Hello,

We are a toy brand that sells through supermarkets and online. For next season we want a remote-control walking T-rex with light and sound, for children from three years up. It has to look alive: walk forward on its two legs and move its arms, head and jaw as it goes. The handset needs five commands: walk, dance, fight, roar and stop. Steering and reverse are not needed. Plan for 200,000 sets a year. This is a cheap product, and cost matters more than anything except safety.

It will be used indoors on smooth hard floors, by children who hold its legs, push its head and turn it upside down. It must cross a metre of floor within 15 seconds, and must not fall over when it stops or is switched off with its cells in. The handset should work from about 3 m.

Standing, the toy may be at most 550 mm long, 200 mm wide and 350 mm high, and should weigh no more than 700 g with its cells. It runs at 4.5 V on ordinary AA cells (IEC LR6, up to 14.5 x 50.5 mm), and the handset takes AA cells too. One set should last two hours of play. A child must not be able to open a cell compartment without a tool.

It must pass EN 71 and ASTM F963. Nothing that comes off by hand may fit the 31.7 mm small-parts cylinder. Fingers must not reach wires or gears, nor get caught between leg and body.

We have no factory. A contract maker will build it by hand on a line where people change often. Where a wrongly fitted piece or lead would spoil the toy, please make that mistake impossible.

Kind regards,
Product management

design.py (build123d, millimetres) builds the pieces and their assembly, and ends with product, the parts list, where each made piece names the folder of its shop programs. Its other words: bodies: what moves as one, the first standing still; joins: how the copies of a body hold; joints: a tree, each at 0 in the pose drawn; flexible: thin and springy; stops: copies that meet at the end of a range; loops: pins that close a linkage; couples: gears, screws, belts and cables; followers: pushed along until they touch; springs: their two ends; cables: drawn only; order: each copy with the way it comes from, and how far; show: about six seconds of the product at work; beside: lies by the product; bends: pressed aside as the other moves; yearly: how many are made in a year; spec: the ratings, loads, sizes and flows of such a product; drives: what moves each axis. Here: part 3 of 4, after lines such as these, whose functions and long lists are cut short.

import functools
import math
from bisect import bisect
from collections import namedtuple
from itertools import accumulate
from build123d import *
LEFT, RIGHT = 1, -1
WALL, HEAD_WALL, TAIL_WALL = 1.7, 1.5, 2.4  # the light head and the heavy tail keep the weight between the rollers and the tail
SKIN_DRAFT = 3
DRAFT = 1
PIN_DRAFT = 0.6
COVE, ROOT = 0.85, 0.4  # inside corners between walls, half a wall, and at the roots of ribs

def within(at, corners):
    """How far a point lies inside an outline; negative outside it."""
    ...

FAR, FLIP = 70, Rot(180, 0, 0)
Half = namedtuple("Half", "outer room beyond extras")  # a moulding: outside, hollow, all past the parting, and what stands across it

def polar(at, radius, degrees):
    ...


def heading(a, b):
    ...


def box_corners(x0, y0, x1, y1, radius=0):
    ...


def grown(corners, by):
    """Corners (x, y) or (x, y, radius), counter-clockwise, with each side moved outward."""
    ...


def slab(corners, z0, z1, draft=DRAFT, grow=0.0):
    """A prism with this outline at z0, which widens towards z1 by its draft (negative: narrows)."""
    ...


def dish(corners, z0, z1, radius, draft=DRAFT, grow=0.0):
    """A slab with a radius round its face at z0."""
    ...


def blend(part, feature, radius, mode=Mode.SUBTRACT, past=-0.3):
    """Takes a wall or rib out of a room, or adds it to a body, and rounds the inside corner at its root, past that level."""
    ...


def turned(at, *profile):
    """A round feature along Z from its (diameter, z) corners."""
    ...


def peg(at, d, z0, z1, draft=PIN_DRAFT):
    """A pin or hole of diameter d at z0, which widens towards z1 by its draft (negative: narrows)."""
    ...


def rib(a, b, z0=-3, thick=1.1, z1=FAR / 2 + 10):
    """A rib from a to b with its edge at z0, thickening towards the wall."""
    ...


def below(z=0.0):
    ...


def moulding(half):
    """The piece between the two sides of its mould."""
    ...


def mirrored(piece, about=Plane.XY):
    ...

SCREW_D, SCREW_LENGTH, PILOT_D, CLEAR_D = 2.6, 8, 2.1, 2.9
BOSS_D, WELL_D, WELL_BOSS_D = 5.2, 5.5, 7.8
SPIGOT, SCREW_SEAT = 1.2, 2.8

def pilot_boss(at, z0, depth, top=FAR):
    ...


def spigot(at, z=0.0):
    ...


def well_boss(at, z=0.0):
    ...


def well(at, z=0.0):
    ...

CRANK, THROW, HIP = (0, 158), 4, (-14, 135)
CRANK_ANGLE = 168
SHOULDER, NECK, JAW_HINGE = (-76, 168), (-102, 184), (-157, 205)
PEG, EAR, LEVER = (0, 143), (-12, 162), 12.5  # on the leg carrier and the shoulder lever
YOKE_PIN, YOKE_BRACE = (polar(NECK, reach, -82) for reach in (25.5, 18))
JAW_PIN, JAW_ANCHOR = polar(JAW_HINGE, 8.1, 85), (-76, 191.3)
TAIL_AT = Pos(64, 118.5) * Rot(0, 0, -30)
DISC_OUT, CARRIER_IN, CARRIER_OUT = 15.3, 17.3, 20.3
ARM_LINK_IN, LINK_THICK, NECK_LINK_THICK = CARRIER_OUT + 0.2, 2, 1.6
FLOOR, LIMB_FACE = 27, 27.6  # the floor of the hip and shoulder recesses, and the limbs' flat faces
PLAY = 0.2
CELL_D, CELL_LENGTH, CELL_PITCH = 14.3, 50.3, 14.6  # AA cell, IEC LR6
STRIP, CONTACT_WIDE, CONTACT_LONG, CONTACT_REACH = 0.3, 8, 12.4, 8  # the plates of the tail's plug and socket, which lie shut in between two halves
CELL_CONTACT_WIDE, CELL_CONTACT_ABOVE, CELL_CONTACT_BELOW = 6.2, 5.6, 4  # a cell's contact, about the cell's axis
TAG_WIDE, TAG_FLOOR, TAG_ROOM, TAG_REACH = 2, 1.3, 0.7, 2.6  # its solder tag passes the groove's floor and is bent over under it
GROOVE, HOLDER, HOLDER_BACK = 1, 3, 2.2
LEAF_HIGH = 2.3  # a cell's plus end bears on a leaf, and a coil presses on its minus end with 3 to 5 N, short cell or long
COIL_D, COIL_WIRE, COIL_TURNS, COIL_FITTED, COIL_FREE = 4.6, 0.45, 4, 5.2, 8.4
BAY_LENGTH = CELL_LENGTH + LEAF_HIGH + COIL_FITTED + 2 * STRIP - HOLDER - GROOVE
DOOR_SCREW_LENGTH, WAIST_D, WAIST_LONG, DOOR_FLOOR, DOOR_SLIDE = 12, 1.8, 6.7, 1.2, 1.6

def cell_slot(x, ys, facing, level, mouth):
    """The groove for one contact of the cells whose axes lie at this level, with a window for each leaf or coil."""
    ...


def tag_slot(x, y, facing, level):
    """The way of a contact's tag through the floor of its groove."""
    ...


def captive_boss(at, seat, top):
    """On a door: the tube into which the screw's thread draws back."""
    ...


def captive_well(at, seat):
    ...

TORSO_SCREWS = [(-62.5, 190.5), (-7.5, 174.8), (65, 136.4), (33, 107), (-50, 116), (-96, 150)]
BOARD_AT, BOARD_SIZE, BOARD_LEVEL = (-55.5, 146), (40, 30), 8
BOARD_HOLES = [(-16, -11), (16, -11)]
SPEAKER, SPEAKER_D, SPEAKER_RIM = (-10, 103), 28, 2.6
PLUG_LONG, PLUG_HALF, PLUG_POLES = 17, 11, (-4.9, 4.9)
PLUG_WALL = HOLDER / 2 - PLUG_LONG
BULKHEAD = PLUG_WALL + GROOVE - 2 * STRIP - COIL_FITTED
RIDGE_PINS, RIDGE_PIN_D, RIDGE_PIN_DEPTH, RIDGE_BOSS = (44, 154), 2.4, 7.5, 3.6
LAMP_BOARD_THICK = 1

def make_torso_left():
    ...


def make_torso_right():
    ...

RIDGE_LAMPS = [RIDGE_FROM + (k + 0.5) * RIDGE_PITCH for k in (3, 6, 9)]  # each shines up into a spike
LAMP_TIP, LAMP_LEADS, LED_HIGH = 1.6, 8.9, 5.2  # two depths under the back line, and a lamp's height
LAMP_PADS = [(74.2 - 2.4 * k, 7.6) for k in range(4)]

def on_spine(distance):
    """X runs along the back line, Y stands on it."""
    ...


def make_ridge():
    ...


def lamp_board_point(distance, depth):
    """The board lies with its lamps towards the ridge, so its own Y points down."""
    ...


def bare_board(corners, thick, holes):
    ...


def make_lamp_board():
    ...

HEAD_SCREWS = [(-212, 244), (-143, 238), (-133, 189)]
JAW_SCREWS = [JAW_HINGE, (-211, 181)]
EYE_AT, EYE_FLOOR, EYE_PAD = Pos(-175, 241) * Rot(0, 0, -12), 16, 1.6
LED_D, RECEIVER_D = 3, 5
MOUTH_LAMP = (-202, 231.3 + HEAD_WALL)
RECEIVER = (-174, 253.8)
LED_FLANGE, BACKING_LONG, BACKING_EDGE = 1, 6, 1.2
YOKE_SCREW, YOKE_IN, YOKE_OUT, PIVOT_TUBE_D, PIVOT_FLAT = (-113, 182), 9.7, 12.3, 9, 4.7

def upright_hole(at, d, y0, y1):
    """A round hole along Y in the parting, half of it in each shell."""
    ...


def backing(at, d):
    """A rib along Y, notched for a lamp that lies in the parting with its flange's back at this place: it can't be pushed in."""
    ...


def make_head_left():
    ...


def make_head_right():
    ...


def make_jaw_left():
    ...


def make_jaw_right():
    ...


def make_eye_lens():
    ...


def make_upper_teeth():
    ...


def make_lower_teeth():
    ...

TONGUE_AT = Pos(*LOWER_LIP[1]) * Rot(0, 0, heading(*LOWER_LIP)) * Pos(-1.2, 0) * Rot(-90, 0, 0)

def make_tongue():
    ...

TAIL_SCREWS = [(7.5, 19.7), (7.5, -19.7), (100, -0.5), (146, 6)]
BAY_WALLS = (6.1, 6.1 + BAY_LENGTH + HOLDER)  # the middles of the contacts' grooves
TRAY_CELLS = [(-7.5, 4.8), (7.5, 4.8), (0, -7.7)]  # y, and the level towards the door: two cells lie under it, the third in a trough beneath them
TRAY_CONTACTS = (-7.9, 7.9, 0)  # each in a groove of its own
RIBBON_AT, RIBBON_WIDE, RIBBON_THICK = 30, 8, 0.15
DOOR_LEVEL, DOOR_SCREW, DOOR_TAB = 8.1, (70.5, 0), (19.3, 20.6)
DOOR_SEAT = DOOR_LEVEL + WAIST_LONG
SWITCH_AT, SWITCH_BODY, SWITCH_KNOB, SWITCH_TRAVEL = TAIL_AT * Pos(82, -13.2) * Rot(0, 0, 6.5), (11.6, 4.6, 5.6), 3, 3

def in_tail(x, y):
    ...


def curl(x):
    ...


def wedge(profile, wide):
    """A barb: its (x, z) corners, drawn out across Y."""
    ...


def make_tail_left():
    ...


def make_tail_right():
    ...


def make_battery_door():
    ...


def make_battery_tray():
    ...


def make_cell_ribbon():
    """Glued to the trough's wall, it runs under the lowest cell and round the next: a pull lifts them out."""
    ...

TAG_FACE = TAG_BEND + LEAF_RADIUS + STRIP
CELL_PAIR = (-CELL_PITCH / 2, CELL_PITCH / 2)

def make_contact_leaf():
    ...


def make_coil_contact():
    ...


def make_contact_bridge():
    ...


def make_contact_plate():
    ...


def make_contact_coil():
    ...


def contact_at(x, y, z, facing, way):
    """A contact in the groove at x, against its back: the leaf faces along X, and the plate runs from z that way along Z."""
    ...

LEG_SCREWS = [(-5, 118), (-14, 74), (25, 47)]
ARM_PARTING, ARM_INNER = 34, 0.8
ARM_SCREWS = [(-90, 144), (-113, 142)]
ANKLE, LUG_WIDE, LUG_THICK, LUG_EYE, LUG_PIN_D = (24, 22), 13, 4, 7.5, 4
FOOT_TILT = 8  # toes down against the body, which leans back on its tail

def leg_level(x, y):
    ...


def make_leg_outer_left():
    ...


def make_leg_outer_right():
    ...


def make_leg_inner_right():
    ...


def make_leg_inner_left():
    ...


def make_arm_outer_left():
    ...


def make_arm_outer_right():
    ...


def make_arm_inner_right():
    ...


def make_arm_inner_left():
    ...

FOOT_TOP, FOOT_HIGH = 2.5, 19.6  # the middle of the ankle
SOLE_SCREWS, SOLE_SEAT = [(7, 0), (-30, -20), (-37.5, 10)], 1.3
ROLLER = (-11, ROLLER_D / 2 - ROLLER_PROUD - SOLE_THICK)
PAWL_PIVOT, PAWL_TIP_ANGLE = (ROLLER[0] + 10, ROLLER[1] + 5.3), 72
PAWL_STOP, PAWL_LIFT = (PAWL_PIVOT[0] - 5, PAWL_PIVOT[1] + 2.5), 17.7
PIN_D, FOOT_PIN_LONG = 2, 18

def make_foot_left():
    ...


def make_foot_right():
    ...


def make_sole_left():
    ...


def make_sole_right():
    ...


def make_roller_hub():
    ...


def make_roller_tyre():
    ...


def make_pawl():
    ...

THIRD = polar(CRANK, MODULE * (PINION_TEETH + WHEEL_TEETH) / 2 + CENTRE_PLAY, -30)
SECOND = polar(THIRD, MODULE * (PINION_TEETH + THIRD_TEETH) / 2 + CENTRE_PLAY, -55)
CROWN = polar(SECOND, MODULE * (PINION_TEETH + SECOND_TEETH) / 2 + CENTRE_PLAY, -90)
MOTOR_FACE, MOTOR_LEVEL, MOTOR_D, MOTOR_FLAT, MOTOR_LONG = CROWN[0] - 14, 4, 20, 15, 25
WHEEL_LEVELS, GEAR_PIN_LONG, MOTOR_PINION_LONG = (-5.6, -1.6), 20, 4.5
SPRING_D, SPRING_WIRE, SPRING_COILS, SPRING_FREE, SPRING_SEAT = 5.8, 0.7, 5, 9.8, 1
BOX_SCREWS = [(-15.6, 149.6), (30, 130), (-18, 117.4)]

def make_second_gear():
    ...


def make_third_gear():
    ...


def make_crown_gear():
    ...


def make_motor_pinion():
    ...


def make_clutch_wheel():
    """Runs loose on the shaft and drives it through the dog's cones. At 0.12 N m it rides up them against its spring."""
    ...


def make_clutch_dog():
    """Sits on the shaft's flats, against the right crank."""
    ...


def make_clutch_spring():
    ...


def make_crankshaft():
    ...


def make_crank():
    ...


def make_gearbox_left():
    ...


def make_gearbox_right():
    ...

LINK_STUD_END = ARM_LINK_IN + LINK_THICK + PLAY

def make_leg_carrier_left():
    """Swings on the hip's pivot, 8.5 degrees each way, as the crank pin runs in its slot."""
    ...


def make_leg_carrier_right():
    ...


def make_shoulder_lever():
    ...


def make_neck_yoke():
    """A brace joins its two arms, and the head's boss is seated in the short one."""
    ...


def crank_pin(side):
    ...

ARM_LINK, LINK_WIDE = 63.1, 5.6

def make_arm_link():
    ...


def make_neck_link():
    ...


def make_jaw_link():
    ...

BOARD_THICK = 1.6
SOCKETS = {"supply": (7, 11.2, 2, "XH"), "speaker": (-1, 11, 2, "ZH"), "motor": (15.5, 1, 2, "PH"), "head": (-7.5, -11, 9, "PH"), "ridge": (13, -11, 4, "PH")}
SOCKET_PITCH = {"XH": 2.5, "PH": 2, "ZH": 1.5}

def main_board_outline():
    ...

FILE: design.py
def make_main_board():
    """It lies with its parts towards the right half, so its own Y points down."""
    return bare_board(main_board_outline(), BOARD_THICK, [((x, -y), CLEAR_D) for x, y in BOARD_HOLES])


# ---------------------------------------------------------------- handset
# Drawn from above: X to the right, Y forward, Z from the seam. The lower shell and its door are drawn mirrored.
ROCK = [(0, 38), (-30, 34.5), (-45, 20), (-52, 8), (-52.5, -11), (-44, -25.5), (-33, -36.5), (-21, -36.5), (1, -30), (24, -37),
        (36, -31), (48, -17), (52.5, -3), (48.5, 16), (39, 29), (24, 34)]
ROCK_RIM = [(0, 0, 0), (0.4, 0.8, 0.35), (0.7, 2.2, 0.7), (0.9, 4.2, 0.9), (1, 6.6, 0.7)]  # share of the height, inset, roughness
ROCK_TOP, ROCK_BOTTOM, ROCK_FACE = 12.6, 14, 36.3  # the face is the oval flat round the emitter
ROCK_PITS, PIT_DEEP = 260, 0.25  # the stone's grain
HANDSET_SCREWS = [(-27, -25), (25, -25), (-25, 24), (27, 23)]
KEYS = {"forward": ((-26, 5), [(-7.5, 0.5), (-2, -6.5), (5.5, -11), (9.5, -9), (9.5, 0.5), (3, 9), (-5.5, 11.5), (-9, 8)]),
        "dance": ((-5, 14), [(-5, 8), (-8, -1), (-5, -7.5), (1.5, -12), (5.5, -9.5), (7, -2), (4.5, 8.5), (0.5, 13)]),
        "fight": ((14, 11), [(-0.5, 7.5), (-7, 0.5), (-8.5, -6.5), (-3.5, -10.5), (2.5, -9), (6, -2), (8, 7.5), (5, 11)]),
        "roar": ((29, -3), [(-2, 8), (-7.5, 4), (-6.5, -1), (-8, -7.5), (-5.5, -12), (1, -8.5), (8.5, 0.5), (10.5, 8), (6, 11.5)]),
        "stop": ((-1, -14), [(-10.5, 3.5), (-12, -2.5), (-9, -6.5), (0, -8), (8, -7), (13, -4), (12, 3.5), (9.5, 9), (0.5, 8), (-9, 8)])}
KEY_TOP, KEY_WALL, KEY_FLANGE, KEY_TRAVEL, PILL_GAP = 16.5, 1.3, 0.9, 1, 0.7
KEY_BOARD_LEVEL, KEY_BOARD, KEY_BOARD_PINS = 6.2, (-33, -19.5, 35, 19.5), [(-21, -13), (29, 13)]
PAD_LEVEL, PAD_THICK, DOME_D, DOME_HIGH, PILL_D = KEY_BOARD_LEVEL + BOARD_THICK, 1, 8.6, 3.2, 4
HAND_SUPPLY, HAND_EMITTER = [(-31.4, -9), (-31.4, -6)], [(-13.5, 17.7), (-11, 17.7)]  # wire pads
KEY_REST = ROCK_TOP - WALL - 1
HANDSET_LAMP, LED_PITCH, LED_HOLE_D = (1.5, -1), 2.54, 0.9
EMITTER, EMITTER_D = (0, 32.7), 5
HAND_WALL, HAND_DOOR_LEVEL = (BAY_LENGTH + HOLDER) / 2, ROCK_BOTTOM - 1.6
HAND_CELL_LEVEL = HAND_DOOR_LEVEL - 0.1 - CELL_D / 2
HAND_DOOR = [(-34.5, -16.2, 2), (32, -16.2, 4), (40.5, -4, 3), (40.5, 4, 3), (32, 16.2, 4), (-34.5, 16.2, 2)]
HAND_DOOR_SCREW, HAND_DOOR_SEAT = (35.8, 0), ROCK_BOTTOM - 2.4


def ring(points, z):
    return Wire([Edge.make_spline([(p[0], p[1], z) for p in points], periodic=True, parameters=list(range(len(points) + 1)))])


def rock(high, wall=0.0):
    """Half the handset's stone; with wall, the room inside it."""
    rings = []
    for level, (share, inset, rough) in enumerate(ROCK_RIM):
        corners = grown(ROCK, -inset - wall * (1 - share ** 3 / 2))
        points = [Vector(*a[:2]) * (1 - t) + Vector(*b[:2]) * t for a, b in zip(corners, [*corners[1:], corners[0]]) for t in (0.16, 0.5, 0.84)]
        points = [p - p.normalized() * (rough * (not wall) * math.sin(2.1 * k + 2.6 * level) * math.cos(0.7 * k)) for k, p in enumerate(points)]
        rings.append(ring([(p.X, p.Y) for p in points], share * (high - wall) if share else -0.9 if wall else -0.4))
    return Solid.make_loft(rings, ruled=True).cut(slab(box_corners(-30, ROCK_FACE - wall, 30, 45), -1, high, SKIN_DRAFT))


def pits():
    """Scattered over the stone's top, clear of its rim, keys and lamp."""
    keys = [[(at[0] + x, at[1] + y) for x, y in corners] for at, corners in KEYS.values()]
    places = [(k, polar((0, 0), 46 * math.sqrt((k + 0.5) / ROCK_PITS), 137.5 * k)) for k in range(ROCK_PITS)]
    return [peg(at, 1 + 0.4 * (k % 3), ROCK_TOP - PIT_DEEP, ROCK_TOP + 0.1, 50) for k, at in places
            if within(at, ROCK) > 9.5 and math.dist(at, HANDSET_LAMP) > 3.6 and all(within(at, corners) < -2.2 for corners in keys)]


def key_loft(name, *levels, ruled=True):
    """A key's outline through levels (z, offset, share of its size)."""
    return Solid.make_loft([ring([(x * share, y * share) for x, y, _ in grown(KEYS[name][1], by)], z) for z, by, share in levels], ruled)


def emitter_seat():
    return upright_hole(EMITTER, EMITTER_D + 0.06, 0, 7)


@functools.cache
def handset_top_half():
    roof = ROCK_TOP - WALL
    with BuildPart() as outer:
        add(rock(ROCK_TOP))
        add([Pos(*at) * key_loft(name, (roof - 0.5, 0.25, 1), (ROCK_TOP + 0.5, 0.3, 1)) for name, (at, _) in KEYS.items()], mode=Mode.SUBTRACT)
        add([peg(HANDSET_LAMP, LED_D + 0.2, roof - 0.5, ROCK_TOP + 0.5), *pits()], mode=Mode.SUBTRACT)
    with BuildPart() as room:
        add(rock(ROCK_TOP, WALL))
        add([*(pilot_boss(at, -2, 2 + roof) for at in HANDSET_SCREWS), *(peg(at, 4.2, PAD_LEVEL + PAD_THICK, ROCK_TOP) for at in KEY_BOARD_PINS)], mode=Mode.SUBTRACT)
        add(backing(EMITTER, EMITTER_D), mode=Mode.SUBTRACT)
        add(emitter_seat())
    pins = [peg(at, RIDGE_PIN_D, roof, KEY_BOARD_LEVEL - 0.8, -PIN_DRAFT) for at in KEY_BOARD_PINS]
    return Half(outer.part, room.part, below(), [*(spigot(at) for at in HANDSET_SCREWS), *pins])


def make_handset_top():
    return moulding(handset_top_half())


@functools.cache
def handset_bottom_half():
    half, roof = CELL_PITCH + 0.1, HAND_CELL_LEVEL - CELL_D / 2 - PLAY
    recess = [(x + DOOR_SLIDE * (x > 0), y, r) for x, y, r in HAND_DOOR]
    x, y = HAND_DOOR_SCREW
    pocket, pocket_floor = box_corners(x - 4, y - 4, x + 4 + DOOR_SLIDE, y + 4, 3.5), HAND_DOOR_SEAT - WAIST_LONG
    boss_end = HAND_DOOR_SEAT - DOOR_SCREW_LENGTH - 0.8
    with BuildPart() as bay:  # with the rails on which the board lies, and the boss for the door's screw
        add(slab(box_corners(-HAND_WALL - HOLDER_BACK, -half - 1.4, HAND_WALL + HOLDER_BACK, half + 1.4, 1), roof - WALL, ROCK_BOTTOM - 0.5, PIN_DRAFT))
        blend(bay, [rib((-HAND_WALL, y), (HAND_WALL, y), -KEY_BOARD_LEVEL, z1=roof - 0.5) for y in (-half - 0.3, half + 0.3)], ROOT, Mode.ADD, -KEY_BOARD_LEVEL)
        add(peg(HAND_DOOR_SCREW, BOSS_D, boss_end, pocket_floor))
    with BuildPart() as outer:
        add([rock(ROCK_BOTTOM), bay.part])
        add([slab(recess, HAND_DOOR_LEVEL, ROCK_BOTTOM + 1, DRAFT, 0.15), slab(pocket, pocket_floor, ROCK_BOTTOM)], mode=Mode.SUBTRACT)
        add(dish(box_corners(HOLDER / 2 - HAND_WALL, -half, HAND_WALL - HOLDER / 2, half, COVE + 0.15), roof, ROCK_BOTTOM, COVE, PIN_DRAFT), mode=Mode.SUBTRACT)
        for x0, ys, facing in ((HAND_WALL, CELL_PAIR, -1), *((-HAND_WALL, [pole], 1) for pole in CELL_PAIR)):
            add(cell_slot(x0, ys, facing, HAND_CELL_LEVEL, ROCK_BOTTOM), mode=Mode.SUBTRACT)
        add([*(well(at) for at in HANDSET_SCREWS), peg(HAND_DOOR_SCREW, PILOT_D - 0.15, boss_end, pocket_floor + 0.5)], mode=Mode.SUBTRACT)
    with BuildPart() as room:
        add(rock(ROCK_BOTTOM, WALL))
        add(slab(recess, HAND_DOOR_LEVEL - 1.4, ROCK_BOTTOM - 1, 55, 1.5), mode=Mode.SUBTRACT)  # the door's ledge runs out in a ramp
        blend(room, bay.part, COVE)
        end = x + 5.3 + DOOR_SLIDE
        blend(room, slab([(HAND_WALL, y - 5.3), (end, y - 5.3, 4.8), (end, y + 5.3, 4.8), (HAND_WALL, y + 5.3)], pocket_floor - 1.4, ROCK_BOTTOM), 0.6)
        add([well_boss(at) for at in HANDSET_SCREWS], mode=Mode.SUBTRACT)
        add(backing(EMITTER, EMITTER_D), mode=Mode.SUBTRACT)
        add([emitter_seat(), slab(box_corners(HAND_DOOR[0][0] - 1.8, -2.7, HAND_DOOR[0][0] + 3, 2.7), HAND_DOOR_LEVEL + 0.1, 9)])
        for facing, pole in ((facing, pole) for facing in (1, -1) for pole in CELL_PAIR):  # the tags' slots, and room to bend them over
            x0, x1 = sorted(-facing * (HAND_WALL + reach) for reach in (-0.1, HOLDER_BACK + 1))
            add([tag_slot(-facing * HAND_WALL, pole, facing, HAND_CELL_LEVEL),
                 slab(box_corners(x0, pole - 2, x1, pole + 2), HAND_CELL_LEVEL - CELL_CONTACT_BELOW - TAG_FLOOR, roof - WALL - 1, PIN_DRAFT)])
    return Half(outer.part, room.part, below().cut(bay.part), [])


def make_handset_bottom():
    return mirrored(moulding(handset_bottom_half()))

def make_handset_door():
    x = HAND_DOOR[0][0]
    with BuildPart() as door:
        add(slab(HAND_DOOR, -HAND_DOOR_LEVEL, 0.1 - ROCK_BOTTOM, -DRAFT))
        add([slab(box_corners(x - 1.4, -2.5, x + 1.3, 2.5), -HAND_DOOR_LEVEL, 1.4 - HAND_DOOR_LEVEL, -DRAFT), FLIP * captive_boss(HAND_DOOR_SCREW, HAND_DOOR_SEAT, HAND_DOOR_LEVEL)])
        add(FLIP * captive_well(HAND_DOOR_SCREW, HAND_DOOR_SEAT), mode=Mode.SUBTRACT)
    return door.part


def key_hollow(name):
    """The room under a key, round the post that stands on the pad's dome."""
    post = peg((0, 0), 2.6, PAD_LEVEL + DOME_HIGH, KEY_TOP)
    return key_loft(name, (KEY_REST - 0.5, -KEY_WALL, 1), (KEY_TOP - 3, -KEY_WALL - 0.2, 1), (KEY_TOP - 1.7, -KEY_WALL, 0.7)).cut(post)


def key(name):
    with BuildPart() as cap:
        add(key_loft(name, (KEY_REST, KEY_FLANGE, 1), (KEY_REST + 0.95, KEY_FLANGE - 0.03, 1)))
        add(key_loft(name, (KEY_REST + 0.5, 0, 1), (KEY_TOP - 2.4, -0.15, 1), (KEY_TOP - 1.3, -0.15, 0.94), (KEY_TOP - 0.5, -0.15, 0.8), (KEY_TOP, -0.15, 0.55)))
        add(key_hollow(name), mode=Mode.SUBTRACT)
    return cap.part


def make_forward_key():
    return key("forward")


def make_dance_key():
    return key("dance")


def make_fight_key():
    return key("fight")


def make_roar_key():
    return key("roar")


def make_stop_key():
    return key("stop")


def make_key_pad():
    """Each dome folds under its key, and its pill closes the contact on the board."""
    with BuildPart() as pad:
        add(slab(box_corners(*KEY_BOARD, 2), 0, PAD_THICK, 0))
        for at, _ in KEYS.values():
            add(turned(at, (0, 0.5), (DOME_D + 0.4, 0.5), (DOME_D + 0.4, PAD_THICK), (PILL_D + 1.4, DOME_HIGH - 0.6), (PILL_D + 0.8, DOME_HIGH), (0, DOME_HIGH)))
            add(turned(at, (0, -1), (DOME_D - 0.8, -1), (DOME_D - 0.8, PAD_THICK - 0.2), (PILL_D + 0.8, DOME_HIGH - 1.2), (PILL_D + 0.1, DOME_HIGH - 1.2), (PILL_D, PILL_GAP), (0, PILL_GAP)), mode=Mode.SUBTRACT)
        add([peg(HANDSET_LAMP, 4.4, -1, 2, 0), *(peg(at, RIDGE_PIN_D + 0.05, -1, 2, 0) for at in KEY_BOARD_PINS)], mode=Mode.SUBTRACT)
    return pad.part


def handset_board_outline():
    return [(x, y) for x, y, _ in box_corners(*KEY_BOARD)]


def make_handset_board():
    """It lies with its parts downward, so its own Y points back."""
    x, y = HANDSET_LAMP
    holes = [((x + way * LED_PITCH / 2, -y), LED_HOLE_D) for way in (1, -1)]
    return bare_board(handset_board_outline(), BOARD_THICK, holes + [((x, -y), RIDGE_PIN_D + 0.1) for x, y in KEY_BOARD_PINS])


# ---------------------------------------------------------------- bought parts
WASHER_SCREW_LENGTH, LINK_SCREW_LENGTH, WASHER_D = 6, 5, 7.5
PAN_HEAD, WASHER_HEAD = [(4.9, 0), (4.9, 1.25), (3.3, 2.16)], [(WASHER_D, 0), (WASHER_D, 0.6), (4.9, 0.6), (4.9, 1.1), (3.3, 1.8)]
FUSE_D, FUSE_THICK, FUSE_PITCH, FUSE_LEADS = 6.9, 3, 5.1, 7
SPEAKER_MAGNET, SPEAKER_TAGS = (13, 2.5), [(-2, 9), (-2, 11.5)]
MOTOR_TAGS, SWITCH_TAGS, TAG_LONG, LEAD_LONG = [(-3.5, -5), (3.5, -5)], (-3, 0, 3), 1.8, 2.6


def screw_blank(long, head, point=2.08, waist=0):
    neck = [(SCREW_D, -waist - 0.2), (WAIST_D, -waist), (WAIST_D, 0)] if waist else [(SCREW_D, 0)]
    with BuildPart() as screw:
        add(turned((0, 0), (0, -long), (SCREW_D - point, -long), (SCREW_D, point - long), *neck, *head, (0, head[-1][1])))
        top = head[-1][1]
        add([wedge([(-1.4, top), (-0.5, top - 1.2), (0.5, top - 1.2), (1.4, top)], 0.6).moved(Rot(0, 0, turn)) for turn in (0, 90)], mode=Mode.SUBTRACT)
    return screw.part


def make_screw():
    return screw_blank(SCREW_LENGTH, PAN_HEAD)


def make_washer_screw():
    return screw_blank(WASHER_SCREW_LENGTH, WASHER_HEAD, 0.7)


def make_link_screw():
    return screw_blank(LINK_SCREW_LENGTH, WASHER_HEAD, 0.7)


def make_door_screw():
    return screw_blank(DOOR_SCREW_LENGTH, PAN_HEAD, 0.7, WAIST_LONG)


def dowel(long):
    with BuildPart() as pin:
        Cylinder(PIN_D / 2, long, align=(Align.CENTER, Align.CENTER, Align.MIN))
        chamfer(pin.edges().filter_by(GeomType.CIRCLE), 0.2)
    return pin.part


def make_gear_pin():
    return dowel(GEAR_PIN_LONG)


def make_foot_pin():
    return dowel(FOOT_PIN_LONG)


def make_cell():
    can = CELL_LENGTH - 1.2
    with BuildPart() as cell:
        add(turned((0, 0), (0, 0), (CELL_D - 0.8, 0), (CELL_D, 0.5), (CELL_D, can - 0.5), (CELL_D - 0.8, can), (5.1, can), (5.1, CELL_LENGTH), (0, CELL_LENGTH)))
    return cell.part


def led(d, high, leads=LEAD_LONG):
    with BuildPart() as lamp:
        with BuildSketch(Plane.XZ):
            with BuildLine():
                Polyline((0, high), (0, 0), (d / 2 + 0.4, 0), (d / 2 + 0.4, LED_FLANGE), (d / 2, LED_FLANGE), (d / 2, high - d / 2))
                RadiusArc((d / 2, high - d / 2), (0, high), -d / 2)
            make_face()
        revolve(axis=Axis.Z)
        with Locations((-LED_PITCH / 2, 0), (LED_PITCH / 2, 0)):
            Box(0.45, 0.45, leads, align=(Align.CENTER, Align.CENTER, Align.MAX))
    return lamp.part


def make_small_led():
    return led(LED_D, LED_HIGH)


def make_ridge_led():
    """Its leads are bent square, into the lamp board."""
    bend = LAMP_LEADS - LAMP_TIP - LED_HIGH
    with BuildPart() as lamp:
        add(led(LED_D, LED_HIGH, bend + 0.225))
        with Locations((-LED_PITCH / 2, 0, -bend), (LED_PITCH / 2, 0, -bend)):
            Box(0.45, RIDGE_BOSS + LAMP_BOARD_THICK + 1, 0.45, align=(Align.CENTER, Align.MAX, Align.CENTER))
    return lamp.part


def make_emitter():
    return led(EMITTER_D, 8.6)


def make_receiver():
    with BuildPart() as receiver:
        add(led(RECEIVER_D, 5.4))
        Box(0.45, 0.45, LEAD_LONG, align=(Align.CENTER, Align.CENTER, Align.MAX))
    return receiver.part


def make_fuse():
    """A disc; its leads point along -X, and are bent apart to lie on two contacts' tags."""
    with BuildPart() as fuse:
        Cylinder(FUSE_D / 2, FUSE_THICK)
        fillet(fuse.edges().filter_by(GeomType.CIRCLE), 0.8)
        inner, outer = FUSE_PITCH / 2 - 0.25, TRAY_CONTACTS[1] + TAG_WIDE / 2
        for way in (1, -1):
            with Locations((0, way * FUSE_PITCH / 2)):
                Box(FUSE_LEADS, 0.5, 0.5, align=(Align.MAX, Align.CENTER, Align.CENTER))
            with Locations((-FUSE_LEADS, way * (inner + outer) / 2)):
                Box(0.5, outer - inner, 0.5, align=(Align.MIN, Align.CENTER, Align.CENTER))
    return fuse.part


def make_motor_can():
    """130 size; the shaft points along Z from the face."""
    with BuildPart() as can:
        with BuildSketch():
            Circle(MOTOR_D / 2)
            Rectangle(MOTOR_D, MOTOR_FLAT, mode=Mode.INTERSECT)
        extrude(amount=-MOTOR_LONG)
        add([peg((0, 0), 6, 0, 1.6, 0), peg((0, 0), 10, -MOTOR_LONG - 2, -MOTOR_LONG, 0)])
        with Locations([(x, y, -MOTOR_LONG) for x, y in MOTOR_TAGS]):
            Box(2, 0.4, TAG_LONG, align=(Align.CENTER, Align.CENTER, Align.MAX))
        add(peg((0, 0), PIN_D + 0.05, -MOTOR_LONG - 1, 2, 0), mode=Mode.SUBTRACT)
        add(peg((0, 0), 13, 4 - MOTOR_LONG, -3, 0), mode=Mode.SUBTRACT)
    return can.part


def make_motor_rotor():
    with BuildPart() as rotor:
        add([peg((0, 0), PIN_D, -MOTOR_LONG - 0.9, 9.5, 0), peg((0, 0), 12.4, 4.1 - MOTOR_LONG, -3.1, 0)])
    return rotor.part


def make_speaker():
    """Its cone faces -Z."""
    d, high = SPEAKER_MAGNET
    with BuildPart() as speaker:
        add(turned((0, 0), (0, 1.2), (9, 1.4), (SPEAKER_D - 3, 0.4), (SPEAKER_D - 3, 0), (SPEAKER_D, 0), (SPEAKER_D, SPEAKER_RIM), (d, SPEAKER_RIM), (d, SPEAKER_RIM + high), (0, SPEAKER_RIM + high)))
        with Locations([(x, y, SPEAKER_RIM) for x, y in SPEAKER_TAGS]):
            Box(2, 1.5, 0.6, align=(Align.CENTER, Align.CENTER, Align.MIN))
    return speaker.part


def make_switch_body():
    """It stands on Y = 0 with its three tags along +Y."""
    long, high, wide = SWITCH_BODY
    with BuildPart() as case:
        Box(long, high, wide, align=(Align.CENTER, Align.MIN, Align.CENTER))
        with Locations([(x, high, 0) for x in SWITCH_TAGS]):
            Box(0.4, TAG_LONG, 1, align=(Align.CENTER, Align.MIN, Align.CENTER))
        Box(SWITCH_KNOB + SWITCH_TRAVEL, 0.6, SWITCH_KNOB + 0.1, align=(Align.CENTER, Align.MIN, Align.CENTER), mode=Mode.SUBTRACT)
        with Locations((0, 0.5, 0)):
            Box(SWITCH_KNOB + SWITCH_TRAVEL + 3.2, 1.7, SWITCH_KNOB + 1.1, align=(Align.CENTER, Align.MIN, Align.CENTER), mode=Mode.SUBTRACT)
    return case.part


def make_switch_knob():
    with BuildPart() as knob:
        with Locations((0, 0.55, 0)):
            Box(SWITCH_KNOB, 6.55, SWITCH_KNOB, align=(Align.CENTER, Align.MAX, Align.CENTER))
            Box(SWITCH_KNOB + 3, 1.6, SWITCH_KNOB + 1, align=(Align.CENTER, Align.MIN, Align.CENTER))
    return knob.part


STAND, NOSE_UP = 8.92, 11.9  # the lift and the slope of the side view when the two rollers and the tail touch the floor
SIDE = Pos(0, 0, STAND) * Plane.XZ.location * Rot(0, 0, -NOSE_UP)
TAIL_ROOT = SIDE * TAIL_AT
HANDSET_AT = Pos(-170, 130, ROCK_BOTTOM) * Rot(0, 0, -70)
SIDES = (LEFT, RIGHT)


def spot(at, z=0.0, frame=SIDE):
    """A point of a drawing plane, in the product."""
    return [round(v, 3) for v in (frame * Pos(at[0], at[1], z)).position]


def way(frame, *direction):
    return [round(v, 4) for v in (frame * Pos(*direction)).position - frame.position]


def placed(at, z=0.0, turn=0.0):
    return SIDE * Pos(*at, z) * Rot(0, 0, turn)


def driven(frame, at, z, towards):
    """A screw under whose head lies z, with its point that way along Z."""
    return frame * Pos(*at, z) * Rot(90 * (1 + towards), 0, 0)


def hip_angle(side):
    return heading(HIP, crank_pin(side)) - heading(HIP, CRANK)


def carried(side):
    return Pos(*HIP) * Rot(0, 0, hip_angle(side)) * Pos(-HIP[0], -HIP[1])


def ear_pin(side):
    return tuple((carried(side) * Pos(*EAR)).position)[:2]


def arm_angle(side):
    span = math.dist(SHOULDER, ear_pin(side))
    return heading(SHOULDER, ear_pin(side)) - math.degrees(math.acos((LEVER ** 2 + span ** 2 - ARM_LINK ** 2) / (2 * LEVER * span))) + 90


def lever_pin(side):
    return polar(SHOULDER, LEVER, arm_angle(side) - 90)


def link_at(a, b, z):
    return placed(a, z, heading(a, b))


LEG_AT = {side: SIDE * carried(side) for side in SIDES}
ARM_AT = {side: placed(SHOULDER, 0, arm_angle(side)) * Pos(-SHOULDER[0], -SHOULDER[1]) for side in SIDES}
FOOT_AT = {side: LEG_AT[side] * Pos(*ANKLE, side * leg_level(*ANKLE)) * Rot(0, 0, FOOT_TILT) * Pos(-FOOT_TOP, -FOOT_HIGH) * Rot(-90, 0, 0) for side in SIDES}
ROLLER_AT, PAWL_AT = ({side: FOOT_AT[side] * Pos(x, 0, z) * Rot(90, 0, 0) for side in SIDES} for x, z in (ROLLER, PAWL_PIVOT))
LINK_SCREWS = [(YOKE_PIN, CARRIER_IN), *((pin(side), side * LINK_STUD_END) for pin in (ear_pin, lever_pin) for side in SIDES)]
RIDGE_LAMP_AT = [SIDE * on_spine(s) * Pos(0, -LAMP_TIP - LED_HIGH) * Rot(-90, 0, 0) for s in RIDGE_LAMPS]
SHAFT_AT = placed(CRANK, 0, CRANK_ANGLE)
MOTOR_AT = SIDE * Plane((MOTOR_FACE, CROWN[1], MOTOR_LEVEL), x_dir=(0, 1, 0), z_dir=(1, 0, 0)).location
BOARD_PLACE = placed(BOARD_AT, BOARD_LEVEL) * FLIP
LAMP_BOARD_PLACE = placed((0, 0), RIDGE_BOSS + LAMP_BOARD_THICK) * FLIP
SPEAKER_AT = placed(SPEAKER) * Rot(-90, 0, 0)
EYE_PLACE = {side: SIDE * EYE_AT * Rot(90 * (1 - side), 0, 0) for side in SIDES}
EYE_LAMP_AT = {side: EYE_PLACE[side] * Pos(0, 0, EYE_FLOOR - EYE_PAD - 1) for side in SIDES}
MOUTH_LAMP_AT = placed(MOUTH_LAMP) * Rot(90, 0, 0) * Pos(0, 0, -1.15)
RECEIVER_AT = placed(RECEIVER) * Rot(-90, 0, 0) * Pos(0, 0, -LED_FLANGE)
EMITTER_AT = HANDSET_AT * Pos(*EMITTER) * Rot(-90, 0, 0)
KEY_BOARD_AT = HANDSET_AT * Pos(0, 0, PAD_LEVEL) * FLIP
KEY_AT = {name: HANDSET_AT * Pos(*at) for name, (at, _) in KEYS.items()}


def cell_at(frame, middle, y, z, plus):
    return frame * Pos(middle, y, z) * Rot(0, 90 * plus, 0) * Pos(0, 0, (COIL_FITTED - LEAF_HIGH - CELL_LENGTH) / 2)


TRAY_AT = TAIL_ROOT * FLIP
CELL_WAYS = (1, -1, 1)  # 1: the plus end points to the tail's tip
TAIL_CELLS = [cell_at(TAIL_ROOT, sum(BAY_WALLS) / 2, y, -level, plus) for (y, level), plus in zip(TRAY_CELLS, CELL_WAYS)]
HAND_CELLS = [cell_at(HANDSET_AT, 0, y, -HAND_CELL_LEVEL, plus) for y, plus in zip(CELL_PAIR, (-1, 1))]
PLUS_CONTACTS, MINUS_CONTACTS = ([TAIL_ROOT * contact_at(BAY_WALLS[end * plus > 0], y, -level - CELL_CONTACT_ABOVE, -end * plus, 1)
                                  for y, (_, level), plus in zip(TRAY_CONTACTS, TRAY_CELLS, CELL_WAYS)] for end in (1, -1))
SOCKET_CONTACTS = [TAIL_ROOT * contact_at(BULKHEAD, y, CONTACT_REACH, 1, -1) for y in PLUG_POLES]
PLUG_CONTACTS = [TAIL_ROOT * contact_at(PLUG_WALL, y, CONTACT_LONG / 2, -1, -1) for y in PLUG_POLES]
HAND_CONTACTS = [HANDSET_AT * contact_at(-HAND_WALL, y, -HAND_CELL_LEVEL - CELL_CONTACT_ABOVE, 1, 1) for y in CELL_PAIR]
BRIDGE_AT = HANDSET_AT * contact_at(HAND_WALL, 0, -HAND_CELL_LEVEL - CELL_CONTACT_ABOVE, -1, 1)
LEAVES, COIL_CONTACTS = [*PLUS_CONTACTS, HAND_CONTACTS[0]], [*MINUS_CONTACTS, HAND_CONTACTS[1]]
COILS = [*(at * Pos(0, CELL_CONTACT_ABOVE, STRIP) for at in (*COIL_CONTACTS, BRIDGE_AT * Pos(CELL_PAIR[1], 0))), *(at * Pos(0, CONTACT_REACH, STRIP) for at in SOCKET_CONTACTS)]
FUSE_AT = TAIL_ROOT * Pos(BAY_WALLS[1] + GROOVE / 2 + TAG_REACH - 0.7 + FUSE_LEADS, 0, TAG_FACE + 0.25 - CELL_CONTACT_ABOVE - TRAY_CELLS[0][1])

if __name__ == "__main__":
    screw, washer_screw, gear_pin, foot_pin, cell, lamp = make_screw(), make_washer_screw(), make_gear_pin(), make_foot_pin(), make_cell(), make_small_led()
    crank, lever, arm_link, lens = make_crank(), make_shoulder_lever(), make_arm_link(), make_eye_lens()
    link_screw, door_screw, ridge_lamp = make_link_screw(), make_door_screw(), make_ridge_led()
    hub, tyre, pawl = make_roller_hub(), make_roller_tyre(), make_pawl()
    leaf, coil_contact, plate, contact_coil = make_contact_leaf(), make_coil_contact(), make_contact_plate(), make_contact_coil()
    assembly = Compound(children=[
        SIDE * make_torso_left(),  # Torso left-1
        SIDE * make_torso_right(),  # Torso right-1
        *[driven(SIDE, at, -SCREW_SEAT, 1) * screw for at in TORSO_SCREWS],  # Torso screw
        SIDE * make_ridge(),  # Ridge-1
        LAMP_BOARD_PLACE * make_lamp_board(),  # Lamp board-1
        RIDGE_LAMP_AT[0] * ridge_lamp,  # Green LED-1
        RIDGE_LAMP_AT[1] * ridge_lamp,  # Blue LED-1
        RIDGE_LAMP_AT[2] * ridge_lamp,  # Red LED-1
        BOARD_PLACE * make_main_board(),  # Main board-1
        *[driven(placed(BOARD_AT), at, BOARD_LEVEL - BOARD_THICK, 1) * screw for at in BOARD_HOLES],  # Board screw
        SPEAKER_AT * make_speaker(),  # Speaker-1
        SIDE * make_gearbox_left(),  # Gearbox left-1
        SIDE * make_gearbox_right(),  # Gearbox right-1
        *[driven(SIDE, at, -SCREW_SEAT, 1) * screw for at in BOX_SCREWS],  # Gearbox screw
        MOTOR_AT * make_motor_can(),  # Motor-1
        MOTOR_AT * make_motor_rotor(),  # Motor rotor-1
        MOTOR_AT * Pos(0, 0, 5) * Rot(0, 0, 90) * make_motor_pinion(),  # Motor pinion-1
        *[placed(at, -GEAR_PIN_LONG / 2) * gear_pin for at in (CROWN, SECOND, THIRD)],  # Gear pin
        placed(CROWN) * make_crown_gear(),  # Crown gear-1
        placed(SECOND) * make_second_gear(),  # Second gear-1
        placed(THIRD) * make_third_gear(),  # Third gear-1
        SHAFT_AT * make_clutch_wheel(),  # Clutch wheel-1
        SHAFT_AT * make_clutch_dog(),  # Clutch dog-1
        placed(CRANK, SPRING_SEAT) * make_clutch_spring(),  # Clutch spring-1
        SHAFT_AT * make_crankshaft(),  # Crankshaft-1
        *[SHAFT_AT * Rot(0, 90 * (1 - side), 0) * crank for side in SIDES],  # Crank
        *[driven(SIDE, crank_pin(side), side * (CARRIER_OUT + PLAY), -side) * washer_screw for side in SIDES],  # Crank screw
        *[driven(SIDE, HIP, side * (CARRIER_OUT + PLAY), -side) * washer_screw for side in SIDES],  # Guide screw
        LEG_AT[LEFT] * make_leg_carrier_left(),  # Leg carrier left-1
        LEG_AT[RIGHT] * make_leg_carrier_right(),  # Leg carrier right-1
        LEG_AT[LEFT] * make_leg_outer_left(),  # Outer leg left-1
        LEG_AT[RIGHT] * make_leg_outer_right(),  # Outer leg right-1
        LEG_AT[LEFT] * make_leg_inner_left(),  # Inner leg left-1
        LEG_AT[RIGHT] * make_leg_inner_right(),  # Inner leg right-1
        *[driven(LEG_AT[side], at, side * (leg_level(*at) - SCREW_SEAT), side) * screw for side in SIDES for at in LEG_SCREWS],  # Leg screw
        FOOT_AT[LEFT] * make_foot_left(),  # Foot left-1
        FOOT_AT[RIGHT] * make_foot_right(),  # Foot right-1
        FOOT_AT[LEFT] * make_sole_left(),  # Sole left-1
        FOOT_AT[RIGHT] * make_sole_right(),  # Sole right-1
        *[driven(FOOT_AT[side], (x, side * y), SOLE_SEAT, 1) * screw for side in SIDES for x, y in SOLE_SCREWS],  # Sole screw
        *[ROLLER_AT[side] * hub for side in SIDES],  # Roller hub
        *[ROLLER_AT[side] * tyre for side in SIDES],  # Roller tyre
        *[PAWL_AT[side] * pawl for side in SIDES],  # Pawl
        *[at[side] * Pos(0, 0, -FOOT_PIN_LONG / 2) * foot_pin for side in SIDES for at in (ROLLER_AT, PAWL_AT)],  # Foot pin
        *[link_at(ear_pin(side), lever_pin(side), side * (ARM_LINK_IN + LINK_THICK / 2)) * Rot(90 * (1 - side), 0, 0) * arm_link for side in SIDES],  # Arm link
        *[ARM_AT[side] * Pos(*SHOULDER) * Rot(0, 90 * (1 - side), 0) * lever for side in SIDES],  # Shoulder lever
        ARM_AT[LEFT] * make_arm_outer_left(),  # Outer arm left-1
        ARM_AT[RIGHT] * make_arm_outer_right(),  # Outer arm right-1
        ARM_AT[LEFT] * make_arm_inner_left(),  # Inner arm left-1
        ARM_AT[RIGHT] * make_arm_inner_right(),  # Inner arm right-1
        *[driven(ARM_AT[side], at, side * (ARM_PARTING - SCREW_SEAT), side) * screw for side in SIDES for at in ARM_SCREWS],  # Arm screw
        link_at(crank_pin(LEFT), YOKE_PIN, (DISC_OUT + CARRIER_IN) / 2) * make_neck_link(),  # Neck link-1
        SIDE * make_neck_yoke(),  # Neck yoke-1
        driven(SIDE, YOKE_SCREW, YOKE_IN, 1) * screw,  # Yoke screw-1
        *[driven(SIDE, at, z, -math.copysign(1, z)) * link_screw for at, z in LINK_SCREWS],  # Link screw
        SIDE * make_head_left(),  # Head left-1
        SIDE * make_head_right(),  # Head right-1
        *[driven(SIDE, at, -SCREW_SEAT, 1) * screw for at in HEAD_SCREWS],  # Head screw
        SIDE * make_upper_teeth(),  # Upper teeth-1
        *[EYE_PLACE[side] * Pos(0, 0, EYE_FLOOR) * lens for side in SIDES],  # Eye lens
        *[EYE_LAMP_AT[side] * lamp for side in SIDES],  # Eye LED
        MOUTH_LAMP_AT * lamp,  # Mouth LED-1
        RECEIVER_AT * make_receiver(),  # Infrared receiver-1
        link_at(JAW_ANCHOR, JAW_PIN, 0) * make_jaw_link(),  # Jaw link-1
        SIDE * make_jaw_left(),  # Jaw left-1
        SIDE * make_jaw_right(),  # Jaw right-1
        *[driven(SIDE, at, -SCREW_SEAT, 1) * screw for at in JAW_SCREWS],  # Jaw screw
        SIDE * make_lower_teeth(),  # Lower teeth-1
        SIDE * TONGUE_AT * make_tongue(),  # Tongue-1
        SIDE * make_tail_left(),  # Tail left-1
        SIDE * make_tail_right(),  # Tail right-1
        *[driven(TAIL_ROOT, at, -curl(in_tail(*at)[0]) - SCREW_SEAT, 1) * screw for at in TAIL_SCREWS],  # Tail screw
        TRAY_AT * make_battery_tray(),  # Battery tray-1
        TRAY_AT * make_cell_ribbon(),  # Cell ribbon-1
        SIDE * make_battery_door(),  # Battery door-1
        driven(TAIL_ROOT, DOOR_SCREW, -DOOR_SEAT, 1) * door_screw,  # Door screw-1
        SIDE * SWITCH_AT * make_switch_body(),  # Main switch-1
        SIDE * SWITCH_AT * Pos(SWITCH_TRAVEL / 2, 0) * make_switch_knob(),  # Switch knob-1
        *[at * cell for at in TAIL_CELLS + HAND_CELLS],  # Cell
        *[at * leaf for at in LEAVES],  # Contact leaf
        *[at * coil_contact for at in COIL_CONTACTS],  # Coil contact
        *[at * plate for at in SOCKET_CONTACTS + PLUG_CONTACTS],  # Contact plate
        BRIDGE_AT * make_contact_bridge(),  # Contact bridge-1
        *[at * contact_coil for at in COILS],  # Contact coil
        FUSE_AT * make_fuse(),  # Fuse-1
        HANDSET_AT * make_handset_top(),  # Handset top-1
        HANDSET_AT * make_handset_bottom(),  # Handset bottom-1
        *[driven(HANDSET_AT, at, -SCREW_SEAT, 1) * screw for at in HANDSET_SCREWS],  # Handset screw
        HANDSET_AT * make_handset_door(),  # Handset door-1
        driven(HANDSET_AT, HAND_DOOR_SCREW, -HAND_DOOR_SEAT, 1) * door_screw,  # Door screw-2
        KEY_BOARD_AT * make_handset_board(),  # Handset board-1
        HANDSET_AT * Pos(0, 0, PAD_LEVEL) * make_key_pad(),  # Key pad-1
        KEY_AT["forward"] * make_forward_key(),  # Forward key-1
        KEY_AT["dance"] * make_dance_key(),  # Dance key-1
        KEY_AT["fight"] * make_fight_key(),  # Fight key-1
        KEY_AT["roar"] * make_roar_key(),  # Roar key-1
        KEY_AT["stop"] * make_stop_key(),  # Stop key-1
        HANDSET_AT * Pos(*HANDSET_LAMP, PAD_LEVEL) * lamp,  # Handset LED-1
        EMITTER_AT * make_emitter(),  # Infrared emitter-1
    ])


# ---------------------------------------------------------------- product
HIDE, STONE, BROWN, IVORY, BLACK = "#7f8f3a plastic", "#4a474d plastic", "#b0602f plastic", "#f2efe6 plastic", "black plastic"
ACETAL = "acetal (POM)"
NAME = {LEFT: "left", RIGHT: "right"}
NUMBER = {LEFT: 1, RIGHT: 2}
ACROSS, FROM_RIGHT, UP, DOWN = [0, -1, 0], [0, 1, 0], [0, 0, 1], [0, 0, -1]
MOTOR, SWITCH = "130 DC motor 4.5 V, 1 mN m at 7,500 rpm, knurled shaft, with 100 nF across its tags", "slide switch 12 x 6, 30 V 2 A"
# What the crank's throw gives
HIP_RANGE, SHOULDER_RANGE = {LEFT: [-17, 0.5], RIGHT: [-1, 16.5]}, {LEFT: [-1, 37], RIGHT: [-35.5, 2.5]}
NECK_RANGE, JAW_RANGE = [-0.5, 19], [-26, 0.5]
POWER_WIRE, SIGNAL_WIRE = 1.1, 0.7  # 26 and 30 AWG

COIL_SEATS = [*(f"Coil contact-{k + 1}" for k in range(len(COIL_CONTACTS))), "Contact bridge-1", "Contact plate-1", "Contact plate-2"]
RIDGE_LEDS = {"Green LED": ("green 3 mm LED, 3 V 20 mA", "#30d040"), "Blue LED": ("blue 3 mm LED, 3 V 20 mA", "#2870f0"), "Red LED": ("red 3 mm LED, 2 V 20 mA", "red")}


def special_screw(kind, long, grams, waist=0):
    return {"bought": f"{kind} thread-forming screw {SCREW_D} x {long}", "material": "steel", "finish": "zinc steel", "grams": grams,
            "threads": [{"male": True, "d": SCREW_D, "pitch": -1.17, "from": [0, 0, -waist], "to": [0, 0, -long]}]}


def made(material, finish, *names, **words):
    return {name: {"folder": name.lower().replace(" ", "_"), "material": material, "finish": finish, **words} for name in names}


def handed(*names):
    return [f"{name} {hand}" for name in names for hand in NAME.values()]


def copies(name, first, last=None):
    return [f"{name}-{k}" for k in range(first, (last or first) + 1)]


def of_side(name, side, count=1):
    return copies(name, (NUMBER[side] - 1) * count + 1, NUMBER[side] * count)


def hinge(name, on, at, **words):
    return {"name": name, "type": "hinge", "on": on, "moves": words.pop("moves", name), "at": at, "axis": ACROSS, **words}


def put(names, direction=None, travel=30, **words):
    step = {"put": [names] if isinstance(names, str) else names, **words}
    return {**step, "from": direction, "travel": travel} if direction else step


def group(name, *steps):
    return {"group": name, "steps": list(steps)}


def sprung(k):
    """A contact coil, soldered to its plate."""
    return group(f"contact {k}", put(COIL_SEATS[k - 1]), put(f"Contact coil-{k}", way(COILS[k - 1], 0, 0, 1), 10))


def arm_link_screws(side):
    """On the leg carrier, and on the shoulder lever."""
    return [f"Link screw-{first + NUMBER[side]}" for first in (1, 3)]


def limb_bodies(side):
    hand = NAME[side]
    return {f"{hand} leg": [*(f"{n} {hand}-1" for n in ("Leg carrier", "Outer leg", "Inner leg", "Foot", "Sole")),
                            *of_side("Leg screw", side, 3), *of_side("Sole screw", side, 3), *of_side("Foot pin", side, 2), arm_link_screws(side)[0]],
            f"{hand} roller": [*of_side("Roller hub", side), *of_side("Roller tyre", side)],
            f"{hand} pawl": of_side("Pawl", side),
            f"{hand} arm link": of_side("Arm link", side),
            f"{hand} arm": [f"Outer arm {hand}-1", f"Inner arm {hand}-1", *of_side("Shoulder lever", side), *of_side("Arm screw", side, 2), arm_link_screws(side)[1]]}


def limb_joints(side):
    hand = NAME[side]
    return [hinge(f"{hand} hip", "torso", spot(HIP, side * CARRIER_IN), moves=f"{hand} leg", range=HIP_RANGE[side]),
            hinge(f"{hand} roller", f"{hand} leg", spot((0, 0), 0, ROLLER_AT[side])),  # forward only: the pawl stops it the other way
            hinge(f"{hand} pawl", f"{hand} leg", spot((0, 0), 0, PAWL_AT[side]), range=[-PAWL_LIFT, 2]),
            hinge(f"{hand} arm link", f"{hand} leg", spot(ear_pin(side), side * ARM_LINK_IN)),
            hinge(f"{hand} shoulder", "torso", spot(SHOULDER, side * FLOOR), moves=f"{hand} arm", range=SHOULDER_RANGE[side])]


def limb_loops(side):
    hand = NAME[side]
    slot = way(SIDE, *polar((0, 0), 1, heading(HIP, crank_pin(side))), 0)
    return [{"between": [f"{hand} leg", "crank"], "type": "slot", "at": spot(crank_pin(side), side * CARRIER_IN), "axis": ACROSS, "along": slot},
            {"between": [f"{hand} arm link", f"{hand} arm"], "at": spot(lever_pin(side), side * ARM_LINK_IN), "axis": ACROSS}]


def linkage_order(side):
    outward = [0, -side, 0]
    return [put(f"Leg carrier {NAME[side]}-1", outward), put([*of_side("Crank screw", side), *of_side("Guide screw", side)], outward),
            put(of_side("Shoulder lever", side), outward), put(of_side("Arm link", side), outward), put(arm_link_screws(side), outward)]


def limb_order(side):
    hand, outward, inward = NAME[side], [0, -side, 0], [0, side, 0]
    up, down = way(FOOT_AT[side], 0, 0, 1), way(FOOT_AT[side], 0, 0, -1)
    roller_pin, pawl_pin = of_side("Foot pin", side, 2)
    return [group(f"{hand} roller", put(of_side("Roller hub", side)), put(of_side("Roller tyre", side), FROM_RIGHT), put(roller_pin, ACROSS)),
            group(f"{hand} pawl", put(of_side("Pawl", side)), put(pawl_pin, ACROSS)),
            group(f"{hand} foot", put(f"Sole {hand}-1"), put(f"@{hand} roller", up), put(f"@{hand} pawl", up), put(f"Foot {hand}-1", up), put(of_side("Sole screw", side, 3), down)),
            group(f"{hand} leg", put(f"Outer leg {hand}-1"), put(f"@{hand} foot", inward, 60), put(f"Inner leg {hand}-1", inward, 60), put(of_side("Leg screw", side, 3), inward)),
            put(f"@{hand} leg", outward, 60),
            group(f"{hand} arm", put(f"Outer arm {hand}-1"), put(f"Inner arm {hand}-1", inward), put(of_side("Arm screw", side, 2), inward)),
            put(f"@{hand} arm", outward, 60)]


def wire(d, colour, *stations):
    """Stations: (body, frame, point, direction)."""
    return {"d": d, "finish": f"{colour} plastic", "through": [[on, spot(at, at[2], frame), way(frame, *Vector(*to).normalized())] for on, frame, at, to in stations]}


def along(frame, *points, on="torso"):
    """Stations in one frame, from (x, y, z, direction)."""
    return [(on, frame, p[:3], p[3:]) for p in points]


def socket_pin(name, k):
    x, y, count, series = SOCKETS[name]
    return x + (k - (count - 1) / 2) * SOCKET_PITCH[series], y


def into_board(name, k):
    return along(BOARD_PLACE, (*socket_pin(name, k), BOARD_THICK, 0, 0, -1))


def tag(contact):
    """Where a lead is soldered to a contact's tag."""
    return along(contact, (0, TAG_FACE, 0.6 - TAG_REACH, 0, 1, 0))

def tail_wires():
    """All four lie outside the tray, and are soldered in the right half before the left one goes on."""
    plug, tags = PLUG_WALL + GROOVE / 2, SWITCH_BODY[1] + TAG_LONG
    last = along(MINUS_CONTACTS[2], (0, TAG_FACE + POWER_WIRE / 2, 0.6 - TAG_REACH, 1, 0, 0))
    return [wire(POWER_WIRE, "black", *tag(MINUS_CONTACTS[0]), *along(TAIL_ROOT, (-1.5, -7, 5, -1, 0.1, 0), (plug, PLUG_POLES[0], 2, -1, 0, 0))),
            wire(POWER_WIRE, "yellow", *tag(PLUS_CONTACTS[1]), *along(TAIL_ROOT, (3.6, 8, 9, 0, 0, 1)), *last),
            wire(POWER_WIRE, "red", *along(PLUS_CONTACTS[2], (0, TAG_FACE + POWER_WIRE / 2, 0.6 - TAG_REACH, 0, 0, -1)),
                 *along(TAIL_ROOT, (76, 2, 9, 1, 0.2, -1), (81, 0, 1.5, 0.2, -1, -0.5)), *along(SIDE * SWITCH_AT, (SWITCH_TAGS[1], tags, 0, 0, -1, 0))),
            wire(POWER_WIRE, "red", *along(SIDE * SWITCH_AT, (SWITCH_TAGS[2], tags, 0, 0, 1, 0)),
                 *along(TAIL_ROOT, (84, 3.5, 2, -0.5, 1, 0.3), (72, 9.5, 6, -1, 0.3, 0.1), (60, 11, 7, -1, 0, 0), (12, 11, 7, -1, 0, 0), (1, 7, 6.5, -1, -0.4, -0.1), (plug, PLUG_POLES[1], 2, -1, 0, 0)))]


def torso_wires():
    wires = []
    for k, colour in enumerate(("red", "black")):
        z = -3 - 1.6 * k
        wires.append(wire(POWER_WIRE, colour, *along(TAIL_ROOT, (BULKHEAD - GROOVE / 2, PLUG_POLES[1 - k], -3.8, -1, 0, 0)),
                          *along(SIDE, (37.5, 122 - 2 * k, z, -0.7, -1, 0), (18, 112, z, -1, -0.15, 0), (-18, 110.8, z, -1, 0.1, 0), (-40 + 2 * k, 124, z, -0.5, 1, 0.1)), *into_board("supply", k)))
        wires.append(wire(POWER_WIRE, colour, *along(MOTOR_AT, (*MOTOR_TAGS[k], -MOTOR_LONG - TAG_LONG, 0, 0, -1)),
                          *along(SIDE, (-29, CROWN[1] + MOTOR_TAGS[k][0], -1, -1, 0.1, 0), (-37 - 2 * (1 - k), 140, -1, -0.4, 1, 0.3)), *into_board("motor", k)))
        wires.append(wire(SIGNAL_WIRE, "white", *along(SPEAKER_AT, (*SPEAKER_TAGS[k], SPEAKER_RIM + 0.6, 0, 0, 1)),
                          *along(SIDE, (-19, 111, -SPEAKER_TAGS[k][1], -1, 0.3, 0), (-42, 122, -SPEAKER_TAGS[k][1], -1, 0.8, 0.2)), *into_board("speaker", k)))
    for k, colour in enumerate(("black", "red", "blue", "green")):
        x, y = lamp_board_point(*LAMP_PADS[k])
        wires.append(wire(SIGNAL_WIRE, colour, *along(LAMP_BOARD_PLACE, (x, y, LAMP_BOARD_THICK, 0, 0, 1), (x - 1, y + 5, 13, -0.2, 1, 0.3)),
                          *along(BOARD_PLACE, (socket_pin("ridge", k)[0] + 0.5, socket_pin("ridge", k)[1] - 6, 17, -0.1, 1, -0.3)), *into_board("ridge", k)))
    return wires


def head_wires():
    leads = [(at, x * LED_PITCH / 2, colour) for at, pins in ((EYE_LAMP_AT[RIGHT], (-1, 1)), (MOUTH_LAMP_AT, (-1, 1)), (RECEIVER_AT, (-1, 0, 1)), (EYE_LAMP_AT[LEFT], (-1, 1)))
             for x, colour in zip(pins, ("red", "black") if len(pins) == 2 else ("yellow", "black", "red"))]
    wires = []
    for k, (at, x, colour) in enumerate(leads):
        z = -11 + 0.8 * k
        last = [(-192, 242, z / 2, -1, 0, 0.1)] if at is MOUTH_LAMP_AT else [(-166, 239, z / 2, -1, 0.5, 0.15)]
        stations = [*along(BOARD_PLACE, (*socket_pin("head", k), BOARD_THICK, 0, 0, 1)), *along(SIDE, (-77, 159.5, z, -1, 0.1, 0), (-90, 168, z + 2, -0.8, 1, 0), (*NECK, z + 2, -1, 1, 0)),
                    *along(SIDE, (-124, 211, z, -1, 1, 0), (-148, 229.5, z, -1, 0.5, 0), *last, on="head"), *along(at, (x, 0, -LEAD_LONG, 0, 0, 1), on="head")]
        wires.append(wire(SIGNAL_WIRE, colour, *stations))
    return wires


def handset_wires():
    wires = []
    for k, colour in enumerate(("red", "black")):
        x, y = HAND_SUPPLY[k]
        slack = [(-38, CELL_PAIR[k], 3, -1, 0, 0), (-44, CELL_PAIR[k] - 6, 1 + k, 0, -1, 0), (-36.5, y - 6, 1 + k, 1, 0.6, 0)]  # the shells lie side by side for soldering
        wires.append(wire(SIGNAL_WIRE, colour, *tag(HAND_CONTACTS[k]), *along(HANDSET_AT, *slack, (x, y, KEY_BOARD_LEVEL, 0, 0, 1))))
        wires.append(wire(SIGNAL_WIRE, colour, *along(EMITTER_AT, ((0.5 - k) * LED_PITCH, 0, -LEAD_LONG, 0, 0, -1)), *along(HANDSET_AT, (*HAND_EMITTER[1 - k], KEY_BOARD_LEVEL, 0, 0, 1))))
    return wires


KEY_COPIES = {name: f"{name.capitalize()} key-1" for name in KEYS}
DOOR_OUT = [way(TAIL_ROOT, DOOR_SLIDE, 0, 0), [0, 30, 0]]

product = {
    "name": "Remote-control walking T-rex toy with light and sound",
    "yearly": 200000,
    "pieces": {
        **made("ABS", HIDE, *handed("Torso", "Head", "Jaw", "Tail", "Outer leg", "Inner leg", "Foot", "Sole", "Outer arm", "Inner arm"), "Battery door"),
        **made("PVC", IVORY, "Upper teeth", "Lower teeth"),
        **made("PVC", "#a8452c plastic", "Tongue"),
        **made("PVC", "clear", "Ridge"),
        **made("PC", "clear", "Eye lens"),
        **made("ABS", BLACK, *handed("Gearbox"), "Battery tray"),
        **made("PA6", IVORY, "Motor pinion", "Second gear", "Clutch wheel", "Pawl"),
        **made("ABS", IVORY, "Arm link", "Neck link"),
        **made(ACETAL, IVORY, "Crown gear", "Third gear", "Clutch dog", "Crank", *handed("Leg carrier"), "Shoulder lever", "Roller hub", "Jaw link", "Neck yoke"),
        **made("TPE", "black rubber", "Roller tyre"),
        **made("cold-heading steel C10C", "steel", "Crankshaft"),
        **made("spring steel", "steel", "Clutch spring"),
        **made("spring steel", "nickel", "Contact coil"),
        **made("spring steel", "nickel", "Contact leaf", "Contact bridge", set=True),
        **made("brass C260", "nickel", "Coil contact", set=True),
        **made("brass C260", "nickel", "Contact plate"),
        **made("FR4", "green", "Main board", "Lamp board", "Handset board"),
        **made("ABS", STONE, "Handset top", "Handset bottom", "Handset door"),
        **made("ABS", BROWN, *(f"{name.capitalize()} key" for name in KEYS)),
        **made("silicone", "grey rubber", "Key pad"),
        **{f"{name} screw": {"bought": "TAPPING 2.6x8"} for name in ("Torso", "Board", "Gearbox", "Leg", "Sole", "Arm", "Yoke", "Head", "Jaw", "Tail", "Handset")},
        **{f"{name} screw": special_screw("washer-head", WASHER_SCREW_LENGTH, 0.5) for name in ("Crank", "Guide")},
        "Link screw": special_screw("washer-head", LINK_SCREW_LENGTH, 0.5),
        "Door screw": special_screw("captive waisted", DOOR_SCREW_LENGTH, 0.6, WAIST_LONG),
        "Cell ribbon": {"bought": f"satin ribbon {RIBBON_WIDE} mm", "material": "fabric", "finish": "red fabric", "grams": 0.1, "flexible": True},
        "Gear pin": {"bought": f"ISO2338 2x{GEAR_PIN_LONG}"},
        "Foot pin": {"bought": f"ISO2338 2x{FOOT_PIN_LONG}"},
        "Cell": {"bought": "CELL AA", "grams": 23},
